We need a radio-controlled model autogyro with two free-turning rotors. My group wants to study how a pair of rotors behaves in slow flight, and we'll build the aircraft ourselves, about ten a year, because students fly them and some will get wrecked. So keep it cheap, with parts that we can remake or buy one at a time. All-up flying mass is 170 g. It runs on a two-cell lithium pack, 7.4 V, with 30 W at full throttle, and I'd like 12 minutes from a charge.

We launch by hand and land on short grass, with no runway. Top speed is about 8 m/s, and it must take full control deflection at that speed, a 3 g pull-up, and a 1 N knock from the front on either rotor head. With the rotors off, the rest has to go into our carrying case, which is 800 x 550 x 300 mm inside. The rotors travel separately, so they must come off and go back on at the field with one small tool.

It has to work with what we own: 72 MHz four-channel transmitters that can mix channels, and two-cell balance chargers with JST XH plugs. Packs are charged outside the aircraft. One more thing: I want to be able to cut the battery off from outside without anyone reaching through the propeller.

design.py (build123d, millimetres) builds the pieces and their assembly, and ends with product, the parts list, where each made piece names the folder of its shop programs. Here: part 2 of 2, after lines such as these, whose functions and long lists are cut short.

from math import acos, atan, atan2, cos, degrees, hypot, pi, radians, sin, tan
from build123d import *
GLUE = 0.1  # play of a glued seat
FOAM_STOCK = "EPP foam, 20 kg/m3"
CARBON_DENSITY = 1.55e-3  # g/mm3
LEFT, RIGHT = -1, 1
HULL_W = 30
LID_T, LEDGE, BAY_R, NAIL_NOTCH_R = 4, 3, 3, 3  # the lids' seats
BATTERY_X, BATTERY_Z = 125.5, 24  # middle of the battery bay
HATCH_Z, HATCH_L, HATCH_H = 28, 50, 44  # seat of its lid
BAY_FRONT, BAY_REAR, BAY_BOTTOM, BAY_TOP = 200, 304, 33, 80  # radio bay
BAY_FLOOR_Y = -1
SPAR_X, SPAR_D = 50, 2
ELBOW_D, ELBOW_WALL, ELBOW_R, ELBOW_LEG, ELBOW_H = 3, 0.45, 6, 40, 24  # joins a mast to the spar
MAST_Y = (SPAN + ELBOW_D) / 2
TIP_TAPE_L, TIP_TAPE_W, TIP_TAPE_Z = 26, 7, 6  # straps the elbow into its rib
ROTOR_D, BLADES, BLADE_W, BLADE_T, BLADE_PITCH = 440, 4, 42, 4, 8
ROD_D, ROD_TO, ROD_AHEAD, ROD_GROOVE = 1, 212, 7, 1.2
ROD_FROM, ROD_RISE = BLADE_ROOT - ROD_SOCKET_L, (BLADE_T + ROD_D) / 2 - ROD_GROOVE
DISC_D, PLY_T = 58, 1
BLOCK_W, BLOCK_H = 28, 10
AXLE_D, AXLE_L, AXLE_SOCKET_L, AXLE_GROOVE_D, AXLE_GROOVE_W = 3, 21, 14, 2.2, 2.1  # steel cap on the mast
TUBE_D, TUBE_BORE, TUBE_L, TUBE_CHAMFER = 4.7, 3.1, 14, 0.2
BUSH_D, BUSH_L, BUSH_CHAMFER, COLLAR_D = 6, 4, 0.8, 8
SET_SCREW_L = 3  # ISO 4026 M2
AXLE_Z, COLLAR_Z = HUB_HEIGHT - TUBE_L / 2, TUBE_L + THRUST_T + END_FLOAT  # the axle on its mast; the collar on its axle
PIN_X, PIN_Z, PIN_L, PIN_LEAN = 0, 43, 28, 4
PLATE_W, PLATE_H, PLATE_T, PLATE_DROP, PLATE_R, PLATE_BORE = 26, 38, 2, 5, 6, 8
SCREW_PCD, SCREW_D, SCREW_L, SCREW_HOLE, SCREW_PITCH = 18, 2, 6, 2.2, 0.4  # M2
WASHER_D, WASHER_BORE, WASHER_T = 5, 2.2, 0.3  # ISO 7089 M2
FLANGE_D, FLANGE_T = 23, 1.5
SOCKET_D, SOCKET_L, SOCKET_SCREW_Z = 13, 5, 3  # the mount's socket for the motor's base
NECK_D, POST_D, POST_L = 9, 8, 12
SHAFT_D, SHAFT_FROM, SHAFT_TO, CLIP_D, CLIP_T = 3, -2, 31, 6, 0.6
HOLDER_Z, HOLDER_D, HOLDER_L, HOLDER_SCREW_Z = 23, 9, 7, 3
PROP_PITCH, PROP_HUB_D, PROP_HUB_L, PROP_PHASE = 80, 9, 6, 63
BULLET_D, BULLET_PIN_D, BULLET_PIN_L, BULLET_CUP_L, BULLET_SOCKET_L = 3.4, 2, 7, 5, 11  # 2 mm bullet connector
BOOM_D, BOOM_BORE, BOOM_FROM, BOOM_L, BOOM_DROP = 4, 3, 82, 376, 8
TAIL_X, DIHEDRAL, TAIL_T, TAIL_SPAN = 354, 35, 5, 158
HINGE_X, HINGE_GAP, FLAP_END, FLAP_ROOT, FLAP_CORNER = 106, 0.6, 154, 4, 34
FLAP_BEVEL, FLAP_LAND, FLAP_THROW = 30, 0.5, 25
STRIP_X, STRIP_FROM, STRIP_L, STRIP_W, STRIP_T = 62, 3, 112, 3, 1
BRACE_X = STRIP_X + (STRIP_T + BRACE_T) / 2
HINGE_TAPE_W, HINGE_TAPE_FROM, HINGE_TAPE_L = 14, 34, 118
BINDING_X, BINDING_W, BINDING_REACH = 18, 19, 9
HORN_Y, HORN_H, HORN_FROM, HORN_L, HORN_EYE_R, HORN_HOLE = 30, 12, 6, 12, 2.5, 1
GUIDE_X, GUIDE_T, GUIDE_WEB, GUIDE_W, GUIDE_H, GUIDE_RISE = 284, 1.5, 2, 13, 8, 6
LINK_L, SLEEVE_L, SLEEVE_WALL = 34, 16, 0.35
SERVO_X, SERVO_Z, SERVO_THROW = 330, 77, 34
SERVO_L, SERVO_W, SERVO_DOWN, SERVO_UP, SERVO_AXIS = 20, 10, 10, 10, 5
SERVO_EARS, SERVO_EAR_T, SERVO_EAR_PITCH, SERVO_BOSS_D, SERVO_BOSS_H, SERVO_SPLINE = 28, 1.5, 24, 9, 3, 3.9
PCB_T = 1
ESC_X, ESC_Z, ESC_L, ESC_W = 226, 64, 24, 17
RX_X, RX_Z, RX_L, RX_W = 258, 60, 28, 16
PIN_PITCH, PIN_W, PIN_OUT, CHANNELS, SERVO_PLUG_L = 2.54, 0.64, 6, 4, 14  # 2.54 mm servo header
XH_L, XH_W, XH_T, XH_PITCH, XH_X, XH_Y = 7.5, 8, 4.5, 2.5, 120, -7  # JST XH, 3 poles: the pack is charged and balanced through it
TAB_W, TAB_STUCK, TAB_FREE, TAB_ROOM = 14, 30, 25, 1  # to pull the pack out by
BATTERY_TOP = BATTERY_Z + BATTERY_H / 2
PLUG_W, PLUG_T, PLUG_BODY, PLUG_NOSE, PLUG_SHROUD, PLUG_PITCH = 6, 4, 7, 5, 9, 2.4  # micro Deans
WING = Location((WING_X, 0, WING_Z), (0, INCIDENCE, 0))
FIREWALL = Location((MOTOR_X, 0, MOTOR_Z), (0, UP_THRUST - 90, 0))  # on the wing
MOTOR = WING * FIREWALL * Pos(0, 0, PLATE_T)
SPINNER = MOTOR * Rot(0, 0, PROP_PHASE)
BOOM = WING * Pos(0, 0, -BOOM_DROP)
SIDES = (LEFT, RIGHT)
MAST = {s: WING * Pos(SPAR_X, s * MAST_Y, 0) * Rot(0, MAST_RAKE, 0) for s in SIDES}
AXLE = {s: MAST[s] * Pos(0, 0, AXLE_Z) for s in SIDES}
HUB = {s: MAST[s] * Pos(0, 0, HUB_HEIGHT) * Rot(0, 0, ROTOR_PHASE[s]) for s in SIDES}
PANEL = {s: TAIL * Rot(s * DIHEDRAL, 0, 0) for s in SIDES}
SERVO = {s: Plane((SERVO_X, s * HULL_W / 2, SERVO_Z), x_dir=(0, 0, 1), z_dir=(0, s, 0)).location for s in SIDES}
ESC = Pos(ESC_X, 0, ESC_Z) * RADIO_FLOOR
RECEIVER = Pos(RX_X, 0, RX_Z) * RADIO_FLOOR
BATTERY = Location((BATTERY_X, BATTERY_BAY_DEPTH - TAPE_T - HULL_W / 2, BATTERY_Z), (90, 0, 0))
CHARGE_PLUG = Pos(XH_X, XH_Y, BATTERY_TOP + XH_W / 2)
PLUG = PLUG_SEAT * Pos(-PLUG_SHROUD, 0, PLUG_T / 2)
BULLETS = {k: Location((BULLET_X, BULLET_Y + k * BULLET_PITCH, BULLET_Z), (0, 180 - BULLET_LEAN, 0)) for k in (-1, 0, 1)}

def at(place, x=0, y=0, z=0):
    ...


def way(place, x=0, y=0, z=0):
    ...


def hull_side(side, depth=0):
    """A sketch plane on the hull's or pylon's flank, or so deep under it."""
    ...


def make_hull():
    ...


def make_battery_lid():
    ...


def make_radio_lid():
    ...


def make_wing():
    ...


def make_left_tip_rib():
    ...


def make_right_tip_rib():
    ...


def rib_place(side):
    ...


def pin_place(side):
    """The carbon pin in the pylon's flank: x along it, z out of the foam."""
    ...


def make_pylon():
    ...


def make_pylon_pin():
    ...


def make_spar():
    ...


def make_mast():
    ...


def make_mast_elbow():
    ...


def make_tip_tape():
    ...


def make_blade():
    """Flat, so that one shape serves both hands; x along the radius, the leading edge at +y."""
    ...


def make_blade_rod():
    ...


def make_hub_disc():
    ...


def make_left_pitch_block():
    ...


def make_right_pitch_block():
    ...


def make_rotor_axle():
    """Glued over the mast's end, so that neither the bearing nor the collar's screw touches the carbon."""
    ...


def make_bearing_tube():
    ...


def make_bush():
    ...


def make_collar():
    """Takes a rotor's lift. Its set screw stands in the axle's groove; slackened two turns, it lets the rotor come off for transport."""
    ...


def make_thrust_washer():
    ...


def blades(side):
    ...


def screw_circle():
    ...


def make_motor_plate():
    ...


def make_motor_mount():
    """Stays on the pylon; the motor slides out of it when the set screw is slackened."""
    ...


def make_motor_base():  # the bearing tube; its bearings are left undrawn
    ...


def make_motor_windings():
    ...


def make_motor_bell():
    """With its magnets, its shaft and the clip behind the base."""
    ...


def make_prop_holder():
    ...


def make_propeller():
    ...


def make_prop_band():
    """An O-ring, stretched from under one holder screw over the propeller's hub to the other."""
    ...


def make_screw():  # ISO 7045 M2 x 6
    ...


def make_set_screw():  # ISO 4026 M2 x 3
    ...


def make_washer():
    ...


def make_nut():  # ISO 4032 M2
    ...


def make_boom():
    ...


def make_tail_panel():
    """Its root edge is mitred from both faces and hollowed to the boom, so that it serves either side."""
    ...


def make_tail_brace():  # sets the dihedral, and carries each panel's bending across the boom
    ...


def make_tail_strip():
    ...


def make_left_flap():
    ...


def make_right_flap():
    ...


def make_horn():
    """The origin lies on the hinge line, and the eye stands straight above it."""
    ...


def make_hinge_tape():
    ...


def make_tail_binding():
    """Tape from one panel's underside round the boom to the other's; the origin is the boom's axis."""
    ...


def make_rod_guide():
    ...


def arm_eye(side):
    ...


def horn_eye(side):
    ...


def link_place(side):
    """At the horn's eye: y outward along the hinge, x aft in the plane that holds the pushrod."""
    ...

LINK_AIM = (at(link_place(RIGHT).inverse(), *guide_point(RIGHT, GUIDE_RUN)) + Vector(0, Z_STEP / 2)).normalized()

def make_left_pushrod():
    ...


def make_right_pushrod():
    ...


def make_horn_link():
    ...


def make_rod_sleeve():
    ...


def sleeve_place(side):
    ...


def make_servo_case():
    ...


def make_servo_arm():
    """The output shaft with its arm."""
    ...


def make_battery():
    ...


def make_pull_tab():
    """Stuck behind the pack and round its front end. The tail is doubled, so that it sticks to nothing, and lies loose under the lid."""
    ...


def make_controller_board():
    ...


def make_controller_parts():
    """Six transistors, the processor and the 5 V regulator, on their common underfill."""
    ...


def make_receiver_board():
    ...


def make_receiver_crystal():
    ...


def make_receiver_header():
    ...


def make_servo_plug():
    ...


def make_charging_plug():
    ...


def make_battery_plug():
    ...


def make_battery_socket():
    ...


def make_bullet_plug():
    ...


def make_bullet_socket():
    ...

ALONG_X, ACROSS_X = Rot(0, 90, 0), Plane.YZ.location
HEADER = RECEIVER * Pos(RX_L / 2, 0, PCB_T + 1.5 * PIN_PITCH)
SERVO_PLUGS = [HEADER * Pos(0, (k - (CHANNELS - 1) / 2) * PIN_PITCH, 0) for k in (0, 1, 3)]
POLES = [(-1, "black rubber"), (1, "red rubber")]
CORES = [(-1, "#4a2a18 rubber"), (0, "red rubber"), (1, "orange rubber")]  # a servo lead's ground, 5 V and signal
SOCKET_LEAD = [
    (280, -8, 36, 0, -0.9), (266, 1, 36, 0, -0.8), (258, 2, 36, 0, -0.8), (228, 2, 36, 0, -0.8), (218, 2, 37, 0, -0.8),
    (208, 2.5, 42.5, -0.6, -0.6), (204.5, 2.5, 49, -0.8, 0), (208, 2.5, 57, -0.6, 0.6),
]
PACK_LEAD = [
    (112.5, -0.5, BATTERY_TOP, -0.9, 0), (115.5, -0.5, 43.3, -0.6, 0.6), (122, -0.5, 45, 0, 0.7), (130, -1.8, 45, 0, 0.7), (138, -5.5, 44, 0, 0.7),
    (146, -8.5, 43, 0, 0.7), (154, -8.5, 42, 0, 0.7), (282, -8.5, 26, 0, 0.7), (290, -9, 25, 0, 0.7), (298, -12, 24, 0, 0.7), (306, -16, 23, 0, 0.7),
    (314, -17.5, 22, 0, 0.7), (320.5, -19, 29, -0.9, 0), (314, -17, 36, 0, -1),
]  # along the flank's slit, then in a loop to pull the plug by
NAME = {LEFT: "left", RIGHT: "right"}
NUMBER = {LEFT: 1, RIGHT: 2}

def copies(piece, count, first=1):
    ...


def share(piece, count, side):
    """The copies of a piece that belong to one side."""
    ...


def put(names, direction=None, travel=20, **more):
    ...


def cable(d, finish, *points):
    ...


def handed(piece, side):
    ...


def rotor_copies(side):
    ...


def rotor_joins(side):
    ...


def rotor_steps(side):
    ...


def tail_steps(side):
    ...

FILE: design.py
if __name__ == "__main__":
    hull, wing, pylon = make_hull(), make_wing(), make_pylon()
    battery_lid, radio_lid = make_battery_lid(), make_radio_lid()
    blade, disc, tube, bush, axle = make_blade(), make_hub_disc(), make_bearing_tube(), make_bush(), make_rotor_axle()
    panel, left_flap, right_flap, horn, strip = make_tail_panel(), make_left_flap(), make_right_flap(), make_horn(), make_tail_strip()
    spar, mast, boom, blade_rod, pin = make_spar(), make_mast(), make_boom(), make_blade_rod(), make_pylon_pin()
    washer, screw, nut, set_screw = make_washer(), make_screw(), make_nut(), make_set_screw()
    collar, thrust_washer, bullet_plug, bullet_socket = make_collar(), make_thrust_washer(), make_bullet_plug(), make_bullet_socket()
    elbow, tip_tape, hinge_tape, link, rod_sleeve = make_mast_elbow(), make_tip_tape(), make_hinge_tape(), make_horn_link(), make_rod_sleeve()
    servo_case, servo_arm, servo_plug = make_servo_case(), make_servo_arm(), make_servo_plug()
    outward = {s: MAST[s] * Rot(0, 0, 90 - 90 * s) for s in SIDES}
    bolts = [MOTOR * place for place in screw_circle()]
    collars = [AXLE[s] * Pos(0, 0, COLLAR_Z) for s in SIDES]
    mount = MOTOR * Rot(0, 0, 90)
    set_screw_tips = [*(place * Pos(AXLE_GROOVE_D / 2, 0, BUSH_L / 2) for place in collars), mount * Pos((POST_D - GLUE / 2) / 2, 0, SOCKET_SCREW_Z)]

    assembly = Compound(children=[
        Pos() * hull,  # Hull-1
        hull_side(LEFT, LID_T).location * Pos(BATTERY_X, HATCH_Z) * battery_lid,  # Battery lid-1
        hull_side(RIGHT).location * Pos(BAY_FRONT, BAY_BOTTOM) * radio_lid,  # Radio lid-1
        WING * wing,  # Wing-1
        WING * Pos(SPAR_X, MAST_Y - ELBOW_R, 0) * Rot(90, 0, 0) * spar,  # Spar-1
        rib_place(LEFT) * make_left_tip_rib(),  # Left tip rib-1
        rib_place(RIGHT) * make_right_tip_rib(),  # Right tip rib-1
        *[outward[s] * elbow for s in SIDES],  # Mast elbow
        *[outward[s] * Pos(0, 0, TIP_TAPE_Z) * tip_tape for s in SIDES],  # Tip tape
        *[MAST[s] * Pos(0, 0, ELBOW_R) * mast for s in SIDES],  # Mast
        *[AXLE[s] * Rot(180, 0, 0) * bush for s in SIDES],  # Bush
        *[AXLE[s] * axle for s in SIDES],  # Rotor axle
        *[place * collar for place in collars],  # Collar
        *[tip * Pos(SET_SCREW_L, 0, 0) * ALONG_X * set_screw for tip in set_screw_tips],  # Set screw
        *[HUB[s] * Pos(0, 0, TUBE_L / 2) * thrust_washer for s in SIDES],  # Thrust washer
        *[HUB[s] * tube for s in SIDES],  # Bearing tube
        HUB[LEFT] * make_left_pitch_block(),  # Left pitch block-1
        HUB[RIGHT] * make_right_pitch_block(),  # Right pitch block-1
        *[HUB[s] * Pos(0, 0, z) * disc for s in SIDES for z in (-BLOCK_H / 2 - PLY_T, BLOCK_H / 2)],  # Hub disc
        *[place * blade for s in SIDES for place in blades(s)],  # Blade
        *[place * Pos(ROD_FROM, ROD_AHEAD, ROD_RISE) * ALONG_X * blade_rod for s in SIDES for place in blades(s)],  # Blade rod
        WING * pylon,  # Pylon-1
        *[WING * pin_place(s) * Pos(-PIN_L / 2, 0, -ROD_D / 2) * ALONG_X * pin for s in SIDES],  # Pylon pin
        WING * FIREWALL * make_motor_plate(),  # Motor plate-1
        mount * make_motor_mount(),  # Motor mount-1
        *[place * Pos(0, 0, FLANGE_T) * screw for place in bolts],  # Mount screw
        *[place * Pos(0, 0, -PLATE_T - WASHER_T) * washer for place in bolts],  # Mount washer
        *[place * Pos(0, 0, -PLATE_T - WASHER_T) * Rot(180, 0, 0) * nut for place in bolts],  # Mount nut
        MOTOR * make_motor_base(),  # Motor base-1
        MOTOR * make_motor_windings(),  # Motor windings-1
        SPINNER * make_motor_bell(),  # Motor bell-1
        SPINNER * Pos(0, 0, HOLDER_Z) * make_prop_holder(),  # Propeller holder-1
        *[SPINNER * Pos(0, s * (SHAFT_D / 2 + SCREW_L), HOLDER_Z + HOLDER_SCREW_Z) * Rot(-90 * s, 0, 0) * screw for s in SIDES],  # Holder screw
        SPINNER * Pos(0, 0, HOLDER_Z + HOLDER_L + PROP_HUB_L / 2) * make_propeller(),  # Propeller-1
        SPINNER * Pos(0, 0, HOLDER_Z) * make_prop_band(),  # Propeller band-1
        *[place * bullet_plug for place in BULLETS.values()],  # Bullet plug
        *[place * bullet_socket for place in BULLETS.values()],  # Bullet socket
        BOOM * Pos(BOOM_FROM, 0, 0) * ALONG_X * boom,  # Boom-1
        BOOM * Pos(GUIDE_X, 0, 0) * ACROSS_X * make_rod_guide(),  # Rod guide-1
        BOOM * Pos(TAIL_X + BRACE_X, 0, 0) * ACROSS_X * make_tail_brace(),  # Tail brace-1
        *[PANEL[s] * Pos(0, 0, -TAIL_T / 2) * Rot(90 - 90 * s, 0, 0) * panel for s in SIDES],  # Tail panel
        *[PANEL[s] * Pos(STRIP_X, s * (STRIP_FROM + STRIP_L / 2), -TAIL_T) * strip for s in SIDES],  # Tail strip
        BOOM * Pos(TAIL_X + BINDING_X, 0, 0) * ACROSS_X * make_tail_binding(),  # Tail binding-1
        PANEL[LEFT] * Pos(HINGE_X, 0, 0) * left_flap,  # Left flap-1
        PANEL[RIGHT] * Pos(HINGE_X, 0, 0) * right_flap,  # Right flap-1
        *[PANEL[s] * Pos(HINGE_X, s * (HINGE_TAPE_FROM + HINGE_TAPE_L / 2), 0) * hinge_tape for s in SIDES],  # Hinge tape
        *[PANEL[s] * Pos(HINGE_X, s * HORN_Y, 0) * Rot(90, 0, 0) * horn for s in SIDES],  # Horn
        Pos(arm_eye(LEFT)) * make_left_pushrod(),  # Left pushrod-1
        Pos(arm_eye(RIGHT)) * make_right_pushrod(),  # Right pushrod-1
        *[link_place(s) * link for s in SIDES],  # Horn link
        *[sleeve_place(s) * rod_sleeve for s in SIDES],  # Rod sleeve
        *[SERVO[s] * servo_case for s in SIDES],  # Servo case
        *[SERVO[s] * servo_arm for s in SIDES],  # Servo arm
        BATTERY * make_battery(),  # Battery-1
        BATTERY * Pos(0, TAB_W / 2, 0) * Rot(90, 0, 0) * make_pull_tab(),  # Pull tab-1
        PLUG * make_battery_plug(),  # Battery plug-1
        CHARGE_PLUG * make_charging_plug(),  # Charging plug-1
        PLUG * make_battery_socket(),  # Battery socket-1
        ESC * make_controller_board(),  # Controller board-1
        ESC * Pos(0, 0, PCB_T) * make_controller_parts(),  # Controller chips-1
        RECEIVER * make_receiver_board(),  # Receiver board-1
        RECEIVER * Pos(-2, 0, PCB_T) * make_receiver_crystal(),  # Receiver crystal-1
        HEADER * make_receiver_header(),  # Receiver header-1
        *[place * servo_plug for place in SERVO_PLUGS],  # Servo plug
    ])

    def made(folder, material, finish, **more):
        return {"folder": folder, "material": material, "finish": finish, **more}

    def epp(folder):
        return made(folder, "foam", "#f1f2ee foam", stock=FOAM_STOCK)

    def bought(name, material, finish, grams, **more):
        return {"bought": name, "material": material, "finish": finish, "grams": grams, **more}

    def carbon(name, part):
        return bought(f"pultruded carbon fibre {name}", "carbon fibre", "#1b1c1e plastic", round(part.volume * CARBON_DENSITY, 2))

    SERVO_UNIT = "hobby servo sub-micro 6 g, plastic gears, 4.8 V, 0.08 N m"
    ESC_UNIT = "brushless speed controller 10 A, 2S, with 5 V 1.5 A regulator and low-voltage cut-off"
    RX_UNIT = "micro radio receiver 72 MHz, 4 channels, 5 V"
    MOTOR_UNIT = "brushless outrunner motor 1805, 1850 KV, 7.4 V 30 W, shaft 3, balanced"
    ahead, wing_up, right = way(MOTOR, z=1), way(WING, z=1), Vector(0, 1, 0)
    aft = way(BOOM, x=1)
    pad_y = BAY_FLOOR_Y + PCB_T + 0.7
    esc_front = ESC_X - ESC_L / 2 + 1.5

    product = {
        "name": "Twin-rotor model autogyro",
        "yearly": 10,
        "pieces": {
            "Hull": epp("hull"),
            "Battery lid": epp("battery_lid"),
            "Radio lid": epp("radio_lid"),
            "Wing": epp("wing"),
            "Pylon": epp("pylon"),
            "Blade": epp("blade"),
            "Tail panel": epp("tail_panel"),
            "Left flap": epp("left_flap"),
            "Right flap": epp("right_flap"),
            "Hub disc": made("hub_disc", "plywood", "#c49a68 plywood"),
            "Left pitch block": made("left_pitch_block", "spruce", "spruce"),
            "Right pitch block": made("right_pitch_block", "spruce", "spruce"),
            "Rotor axle": made("rotor_axle", "stainless steel 303", "stainless steel"),
            "Bearing tube": made("bearing_tube", "brass C360", "brass"),
            "Bush": made("bush", "ABS", "black plastic"),
            "Collar": made("collar", "aluminium 6061-T6", "black anodised aluminium"),
            "Mast elbow": made("mast_elbow", "brass C260", "black paint"),
            "Left tip rib": made("left_tip_rib", "plywood", "#f1f2ee paint"),
            "Right tip rib": made("right_tip_rib", "plywood", "#f1f2ee paint"),
            "Tail brace": made("tail_brace", "plywood", "#e6e0cc plywood"),
            "Motor plate": made("motor_plate", "plywood", "#d9d3b8 plywood"),
            "Propeller holder": made("prop_holder", "aluminium 6061-T6", "aluminium"),
            "Horn": made("horn", "plywood", "#e6e0cc plywood"),
            "Rod guide": made("rod_guide", "ABS", "white plastic"),
            "Left pushrod": made("left_pushrod", "spring steel", "blackened steel", flexible=True),
            "Right pushrod": made("right_pushrod", "spring steel", "blackened steel", flexible=True),
            "Horn link": made("horn_link", "spring steel", "blackened steel"),
            "Spar": carbon("rod 2 mm", spar),
            "Mast": carbon("rod 2 mm", mast),
            "Boom": carbon("tube 4 x 3 mm", boom),
            "Blade rod": carbon("rod 1 mm", blade_rod),
            "Pylon pin": carbon("rod 1 mm", pin),
            "Tail strip": carbon("strip 3 x 1 mm", strip),
            "Hinge tape": bought("glass-fibre adhesive tape, 14 wide", "PET", "clear", 0.25, flexible=True),
            "Tip tape": bought("glass-fibre adhesive tape, 7 wide", "PET", "clear", 0.04, flexible=True),
            "Pull tab": bought("glass-fibre adhesive tape, 14 wide", "PET", "clear", 0.2, flexible=True),
            "Tail binding": bought("adhesive tape, 19 wide", "PVC", "#12764a plastic", 0.1, flexible=True),
            "Rod sleeve": bought("heat-shrink sleeve 2.4 mm, glue-lined", "polyolefin", "black plastic", 0.04, flexible=True),
            "Thrust washer": bought("ptfe washer M3, 3.2 x 7 x 0.5", "PTFE", "white plastic", 0.03),
            "Set screw": {"bought": "ISO4026 M2x3"},  # all M2 threads take removable threadlocker
            "Mount screw": {"bought": "ISO7045 M2x6"},
            "Mount washer": {"bought": "ISO7089 M2"},
            "Mount nut": {"bought": "ISO4032 M2"},
            "Holder screw": {"bought": "ISO7045 M2x6"},
            "Motor mount": bought("outrunner mount, 8 mm socket, four M2 holes on 18 mm", "aluminium 6061", "black anodised aluminium", 2.2, threads=[
                {"male": False, "d": SCREW_D, "pitch": SCREW_PITCH, "from": [SOCKET_D / 2, 0, SOCKET_SCREW_Z], "to": [POST_D / 2, 0, SOCKET_SCREW_Z]},
            ]),
            "Motor base": bought(MOTOR_UNIT, "aluminium 6061", "aluminium", 2),
            "Motor windings": bought(MOTOR_UNIT, "copper on silicon steel", "copper", 6),
            "Motor bell": bought(MOTOR_UNIT, "aluminium and steel", "#9c1222 anodised aluminium", 8),
            "Propeller": bought("propeller 160 x 80, two blades, 5 mm bore", "PA6", "#f2480f plastic", 2.1),
            "Propeller band": bought("O-ring 12 x 1.5, stretched", "rubber NBR", "black rubber", 0.1),
            "Servo case": bought(SERVO_UNIT, "PC", "#3a4656 plastic", 5.6),
            "Servo arm": bought(SERVO_UNIT, "acetal (POM)", "black plastic", 0.4),
            "Servo plug": bought("servo plug, 3 poles, 2.54 mm, keyed", "PA6", "black plastic", 0.4),
            # A flight pack has no cut-out of its own: a trip would stop the radio as well as the motor.
            "Battery": bought("lithium-polymer flight battery pack 2S 7.4 V 500 mAh 20C, with balance lead", "lithium polymer", "#b9bcc2 plastic", 30),
            "Battery plug": bought("micro Deans plug, 2 poles, keyed, 10 A", "PA6", "#b3202c plastic", 0.4),
            "Battery socket": bought("micro Deans socket, 2 poles, keyed, 10 A", "PA6", "#b3202c plastic", 0.4),
            "Charging plug": bought("JST XH balance plug, 3 poles, 3 A", "PA6", "white plastic", 0.2),
            "Bullet plug": bought("bullet plug 2 mm, 20 A, in insulating sleeve", "brass", "black plastic", 0.2),
            "Bullet socket": bought("bullet socket 2 mm, 20 A, in insulating sleeve", "brass", "black plastic", 0.2),
            "Controller board": bought(ESC_UNIT, "FR4", "#1f4f9c plastic", 4),
            "Controller chips": bought(ESC_UNIT, "epoxy", "black plastic", 3),
            "Receiver board": bought(RX_UNIT, "FR4", "#1f7a3c plastic", 3.6),
            "Receiver crystal": bought(RX_UNIT, "steel", "nickel", 1),
            "Receiver header": bought(RX_UNIT, "PA6", "black plastic", 0.8),
        },
        "bodies": {
            "airframe": ["Hull-1"],
            "propeller": ["Motor bell-1", "Propeller holder-1", "Propeller-1", "Propeller band-1", *copies("Holder screw", 2)],
            **{f"{NAME[s]} rotor": rotor_copies(s) for s in SIDES},
            **{f"{NAME[s]} servo arm": [f"Servo arm-{NUMBER[s]}"] for s in SIDES},
            **{f"{NAME[s]} pushrod": [f"{NAME[s].title()} pushrod-1", f"Horn link-{NUMBER[s]}", f"Rod sleeve-{NUMBER[s]}"] for s in SIDES},
            **{f"{NAME[s]} flap": [f"{NAME[s].title()} flap-1", f"Horn-{NUMBER[s]}"] for s in SIDES},
        },
        "joins": [
            # Contact adhesive on foam, epoxy on wood, metal and carbon. The spar, in its groove across the hull, locates the wing.
            *[[a, b, "glue"] for a, b in [
                ("Wing-1", "Hull-1"), ("Spar-1", "Wing-1"), ("Spar-1", "Hull-1"), ("Pylon-1", "Wing-1"), ("Motor plate-1", "Pylon-1"), ("Boom-1", "Hull-1"), ("Rod guide-1", "Boom-1"),
                ("Tail brace-1", "Boom-1"), ("Tail panel-1", "Tail panel-2"), ("Tail binding-1", "Boom-1"), ("Pull tab-1", "Battery-1"), ("Battery socket-1", "Hull-1"),
                ("Controller board-1", "Hull-1"), ("Receiver board-1", "Hull-1"),  # double-sided tape, which peels off
                *((name, "Hull-1") for name in copies("Servo case", 2)),  # by floor, walls and both ears
                *(pair for s in SIDES for pair in rotor_joins(s)),
                *(pair for s in SIDES for n, side, rib in [(NUMBER[s], NAME[s].title(), handed("tip rib", s))] for pair in [
                    (rib, "Wing-1"), (f"Mast elbow-{n}", rib), (f"Mast elbow-{n}", "Spar-1"), (f"Mast elbow-{n}", "Wing-1"), (f"Tip tape-{n}", rib),
                    (f"Mast-{n}", f"Mast elbow-{n}"), (f"Bush-{n}", f"Mast-{n}"), (f"Rotor axle-{n}", f"Mast-{n}"), (f"Pylon pin-{n}", "Pylon-1"),
                    (f"Tail panel-{n}", "Boom-1"), (f"Tail panel-{n}", "Tail brace-1"), (f"Tail strip-{n}", "Tail brace-1"),
                    (f"Tail panel-{n}", "Tail binding-1"), (f"Tail strip-{n}", f"Tail panel-{n}"), (f"Horn-{n}", f"{side} flap-1"),
                    (f"Hinge tape-{n}", f"Tail panel-{n}"), (f"Hinge tape-{n}", f"{side} flap-1"), (f"Rod sleeve-{n}", f"{side} pushrod-1"), (f"Rod sleeve-{n}", f"Horn link-{n}"),
                ]),
            ]],
            *[[a, b, "press"] for a, b in [
                *((name, "Hull-1") for name in ("Battery lid-1", "Radio lid-1", "Battery-1")),
                ("Battery plug-1", "Battery socket-1"), *zip(copies("Bullet plug", 3), copies("Bullet socket", 3)), *((name, "Receiver header-1") for name in copies("Servo plug", 3)),  # held by their sprung contacts
            ]],
            *[["Propeller band-1", name, "tie"] for name in ("Propeller-1", *copies("Holder screw", 2))],  # stretched over the hub and hooked on the screws
        ],
        "joints": [
            {"name": "propeller", "type": "hinge", "on": "airframe", "moves": "propeller", "at": at(MOTOR, z=POST_L / 2), "axis": ahead},
            *[joint for s in SIDES for side in [NAME[s]] for joint in [
                {"name": f"{side} rotor", "type": "hinge", "on": "airframe", "moves": f"{side} rotor", "at": at(HUB[s]), "axis": way(HUB[s], z=-s)},
                {"name": f"{side} servo", "type": "hinge", "on": "airframe", "moves": f"{side} servo arm", "at": at(SERVO[s], z=SERVO_UP + SERVO_BOSS_H / 2), "axis": -right, "range": [-SERVO_THROW, SERVO_THROW]},
                {"name": f"{side} pushrod", "type": "ball", "on": f"{side} servo arm", "moves": f"{side} pushrod", "at": arm_eye(s), "axis": right},  # a Z-bend in an eye
                {"name": f"{side} flap", "type": "hinge", "on": "airframe", "moves": f"{side} flap", "at": at(PANEL[s], HINGE_X, s * TAIL_SPAN / 2), "axis": way(PANEL[s], y=-1), "range": [-FLAP_THROW, FLAP_THROW], "flexes": f"Hinge tape-{NUMBER[s]}"},
            ]],
        ],
        "loops": [{"between": [f"{NAME[s]} pushrod", f"{NAME[s]} flap"], "type": "ball", "at": horn_eye(s), "axis": way(PANEL[s], y=1)} for s in SIDES],  # a Z-bend in an eye
        "bends": [[f"{NAME[s].title()} pushrod-1", "Rod guide-1"] for s in SIDES],
        "drives": [
            # Full throttle: 4 A, 11,000 rpm, about 2.1 N of thrust. Air through the bell's vents and out behind its rim carries off the 5 W of loss.
            {"joint": "propeller", "by": ["Motor base-1", "Motor bell-1"], "rated": 0.019, "peak": 0.035, "speed": 66000},
            *[{"joint": f"{NAME[s]} servo", "by": [f"Servo case-{NUMBER[s]}", f"Servo arm-{NUMBER[s]}"], "rated": 0.027, "peak": 0.08, "speed": 600} for s in SIDES],
        ],
        "balances": True,
        # 7.4 V, 10 A: battery -> red connector in the left flank -> speed controller -> three bullets -> motor; 4 A at full throttle, 7.9 A at the peak with both servos stalled.
        # The red connector is the isolator. Its socket is glued in; the plug is reached from behind and drawn aft, away from the propeller.
        # Any two bullets are swapped to set the motor's direction. The pack is charged out of the hull, at 0.5 A through its balance plug.
        # 5 V, 1.5 A: the controller's regulator -> throttle lead -> receiver -> two servo leads, 0.4 A each when stalled.
        # The receiver's pulses set throttle and servos; the controller stops the motor on signal loss or a low battery.
        "cables": [
            *[cable(1.2, "black rubber", at(MOTOR, -7.6, 1.4 * k, 5.2), at(MOTOR, -13, 1.4 * k, 3.3), at(MOTOR, -22, 3.3 + 2.7 * k, 4.3), at(place, z=-BULLET_CUP_L - 5), at(place, z=-BULLET_CUP_L))
              for k, place in BULLETS.items()],  # motor to bullets
            *[cable(1.2, "black rubber", at(place, z=BULLET_SOCKET_L), (174, 5.7 + 2.8 * k, 91.5), (181, 5 + 1.7 * k, 88.1), (200, 5 + 1.5 * k, 77.7), (208, 3.5 + 1.3 * k, 73 + 1.4 * k), (esc_front, pad_y, ESC_Z + 4.5 + 2.4 * k))
              for k, place in BULLETS.items()],  # bullets to speed controller
            *[cable(1.3, colour, at(PLUG, PLUG_SHROUD, k * PLUG_PITCH / 2), *((x + a * k, y, z + b * k) for x, y, z, a, b in SOCKET_LEAD), (esc_front, pad_y, ESC_Z - 4.5 + 1.3 * k)) for k, colour in POLES],  # socket to speed controller
            *[cable(1.3, colour, *((x + a * k, y, z + b * k) for x, y, z, a, b in PACK_LEAD), at(PLUG, -PLUG_BODY, k * PLUG_PITCH / 2)) for k, colour in POLES],  # battery to plug
            *[cable(0.8, colour, (137 + k, XH_Y + k, BATTERY_TOP), (132 + k, XH_Y + k, 43.5 + 1.5 * k), at(CHARGE_PLUG, 0, 0, XH_PITCH * k)) for k, colour in (*POLES, (0, "white rubber"))],  # balance lead
            *[cable(0.8, colour, (ESC_X + ESC_L / 2 - 1.5, pad_y, ESC_Z - 5 + k), (241, 3 + k, 51), (252, 4 + k, 43), (288, 4 + k, 43), (297, 4 + k, 50), (292, 4 + 1.5 * k, 56), at(SERVO_PLUGS[2], SERVO_PLUG_L, 0, PIN_PITCH * k))
              for k, colour in CORES],  # throttle and 5 V
            *[cable(0.8, colour, at(SERVO_PLUGS[NUMBER[-s] - 1], SERVO_PLUG_L, 0, PIN_PITCH * k), (302, 3 + 0.9 * k, 67 + s), (324, 1.5 + 0.9 * k, 67 + s), (SERVO_X + 2, s * (HULL_W / 2 - SERVO_DOWN - 0.4), 66.5 + 1.4 * s + 0.9 * k))
              for s in SIDES for k, colour in CORES],  # servos
            cable(0.6, "#e8e4d0 rubber", (RX_X - 11, pad_y, RX_Z + 7), (256, 4, 74), (292, 9, 73), (301, 9, 77.5), (306, 9, 85.5), (310, 9, 88), (316, 9, 88), (350, 9, 88), (360, 9, 87.5), (395, 10, 78), (428, 8, 60), (448, 8, 45), (478, 8, 40), (508, 6, 53), (528, 3.5, 75),
                  at(BOOM, TAIL_X - 8, 0, 2.8), (536, -4, 75), (526, -2, 50), (495, 2, 31), (455, 6, 10), (418, 8, 12), (384, 8, 20), (362, 8, 17)),  # aerial
        ],
        "order": [
            put("Hull-1"),
            put("Boom-1", wing_up),
            put("Rod guide-1", aft, BOOM_L / 2),
            put("Tail brace-1", aft, HINGE_X - BRACE_X + 5),
            *tail_steps(LEFT),
            *tail_steps(RIGHT),
            put("Tail binding-1", -wing_up),
            *[put([f"Servo case-{NUMBER[s]}", f"Servo arm-{NUMBER[s]}"], right * s) for s in SIDES],
            put(["Controller board-1", "Controller chips-1"], right),
            put(["Receiver board-1", "Receiver crystal-1", "Receiver header-1"], right),
            *[put(plug_name, (1, 0, 0), path=[(PIN_OUT + 1, 0, 0), (0, 20, 0)]) for plug_name in copies("Servo plug", 3)],
            put("Battery socket-1", -right),
            *[step for s in SIDES for step in [
                put(f"{NAME[s].title()} pushrod-1", in_place="threaded"),
                put(f"Rod sleeve-{NUMBER[s]}", -way(link_place(s), *LINK_AIM), SLEEVE_L + 1),
                put(f"Horn link-{NUMBER[s]}", in_place="threaded"),
            ]],
            {"group": "wing", "steps": [put("Wing-1"), put("Spar-1", -wing_up), *[step for s in SIDES for step in [
                put(handed("tip rib", s), right * s),
                put(f"Mast elbow-{NUMBER[s]}", right * s, ELBOW_LEG + 5),
                put(f"Tip tape-{NUMBER[s]}", right * s),
                put(f"Mast-{NUMBER[s]}", way(MAST[s], z=1), ELBOW_H),
            ]]]},
            put("@wing", wing_up),
            {"group": "firewall", "steps": [put("Motor mount-1"), put("Motor plate-1", -ahead), put(copies("Mount screw", 4), ahead), put(copies("Mount washer", 4), -ahead), put(copies("Mount nut", 4), -ahead)]},
            {"group": "pylon", "steps": [put("Pylon-1"), *[put(f"Pylon pin-{NUMBER[s]}", right * s) for s in SIDES], put("@firewall", ahead)]},
            put("@pylon", wing_up, 30),
            put(["Motor base-1", "Motor windings-1", "Motor bell-1"], ahead),
            put("Set screw-3", right, 5),
            *[step for n, place in enumerate(BULLETS.values(), 1) for step in [
                {"group": f"bullet {n}", "steps": [put(f"Bullet socket-{n}"), put(f"Bullet plug-{n}", way(place, z=-1), 10)]},
                put(f"@bullet {n}", (-1, 0, 0), 10),
            ]],
            put("Radio lid-1", right),
            *rotor_steps(LEFT),
            *rotor_steps(RIGHT),
            put("Propeller holder-1", ahead),
            *[put(f"Holder screw-{NUMBER[s]}", way(SPINNER, y=s), 10) for s in SIDES],
            put("Propeller-1", ahead),
            put("Propeller band-1", in_place="tied"),
            # The pack goes in last, its leads laid in the flank's slit; the model is dead until its plug is joined.
            {"group": "pack", "steps": [put("Battery-1"), put("Pull tab-1", (-1, 0, 0), TAB_STUCK + 5)]},
            put("@pack", -right),
            put("Charging plug-1", -right),
            put("Battery lid-1", -right),
            put("Battery plug-1", (1, 0, 0), path=[(PLUG_NOSE + 1, 0, 0), (0, -20, 0)]),
        ],
        "show": [
            {"move": {"left servo": 30, "right servo": 30}, "seconds": 0.6},
            {"move": {"left servo": -30, "right servo": -30}, "seconds": 0.8},
            {"move": {"propeller": 1440, "left rotor": 180, "right rotor": 180, "left servo": 0, "right servo": 0}, "seconds": 1.2, "steady": True},
            {"move": {"propeller": 3960, "left rotor": 630, "right rotor": 630, "left servo": 30, "right servo": -30}, "seconds": 1.2, "steady": True},
            {"move": {"propeller": 6480, "left rotor": 1260, "right rotor": 1260, "left servo": -30, "right servo": 30}, "seconds": 1.2, "steady": True},
            {"move": {"propeller": 9000, "left rotor": 1800, "right rotor": 1800, "left servo": 0, "right servo": 0}, "seconds": 1.2, "steady": True},
        ],
        "spec": {
            "grams": 170, "size": [700, None, None], "volts": 7.4, "watts": 30, "run_hours": 0.2,
            "loads": [
                *({"on": f"Collar-{NUMBER[s]}", "newtons": 2.5, "way": way(MAST[s], z=1)} for s in SIDES),  # a rotor's lift in a 3 g loop
                *({"on": share("Blade rod", BLADES, s)[0], "newtons": 2.5 / BLADES, "way": way(MAST[s], z=1), "at": at(blades(s)[0], 0.7 * ROTOR_D / 2, ROD_AHEAD, ROD_RISE)} for s in SIDES),  # a blade's share of it
                *({"on": f"Rotor axle-{NUMBER[s]}", "newtons": 1, "way": aft} for s in SIDES),  # a knock on a hub
                *({"on": f"Tail panel-{NUMBER[s]}", "newtons": 0.6, "way": way(PANEL[s], z=-1), "at": at(PANEL[s], STRIP_X, s * TAIL_SPAN / 2)} for s in SIDES),  # full flap at 8 m/s
                {"on": "Propeller holder-1", "newtons": 2.1, "way": ahead},  # thrust
            ],
            "work": [{"drive": f"{NAME[s]} servo", "by": "motor", "out": f"{NAME[s]} flap", "travel": 48, "newtons": 4, "rated": 27} for s in SIDES],
        },
    }
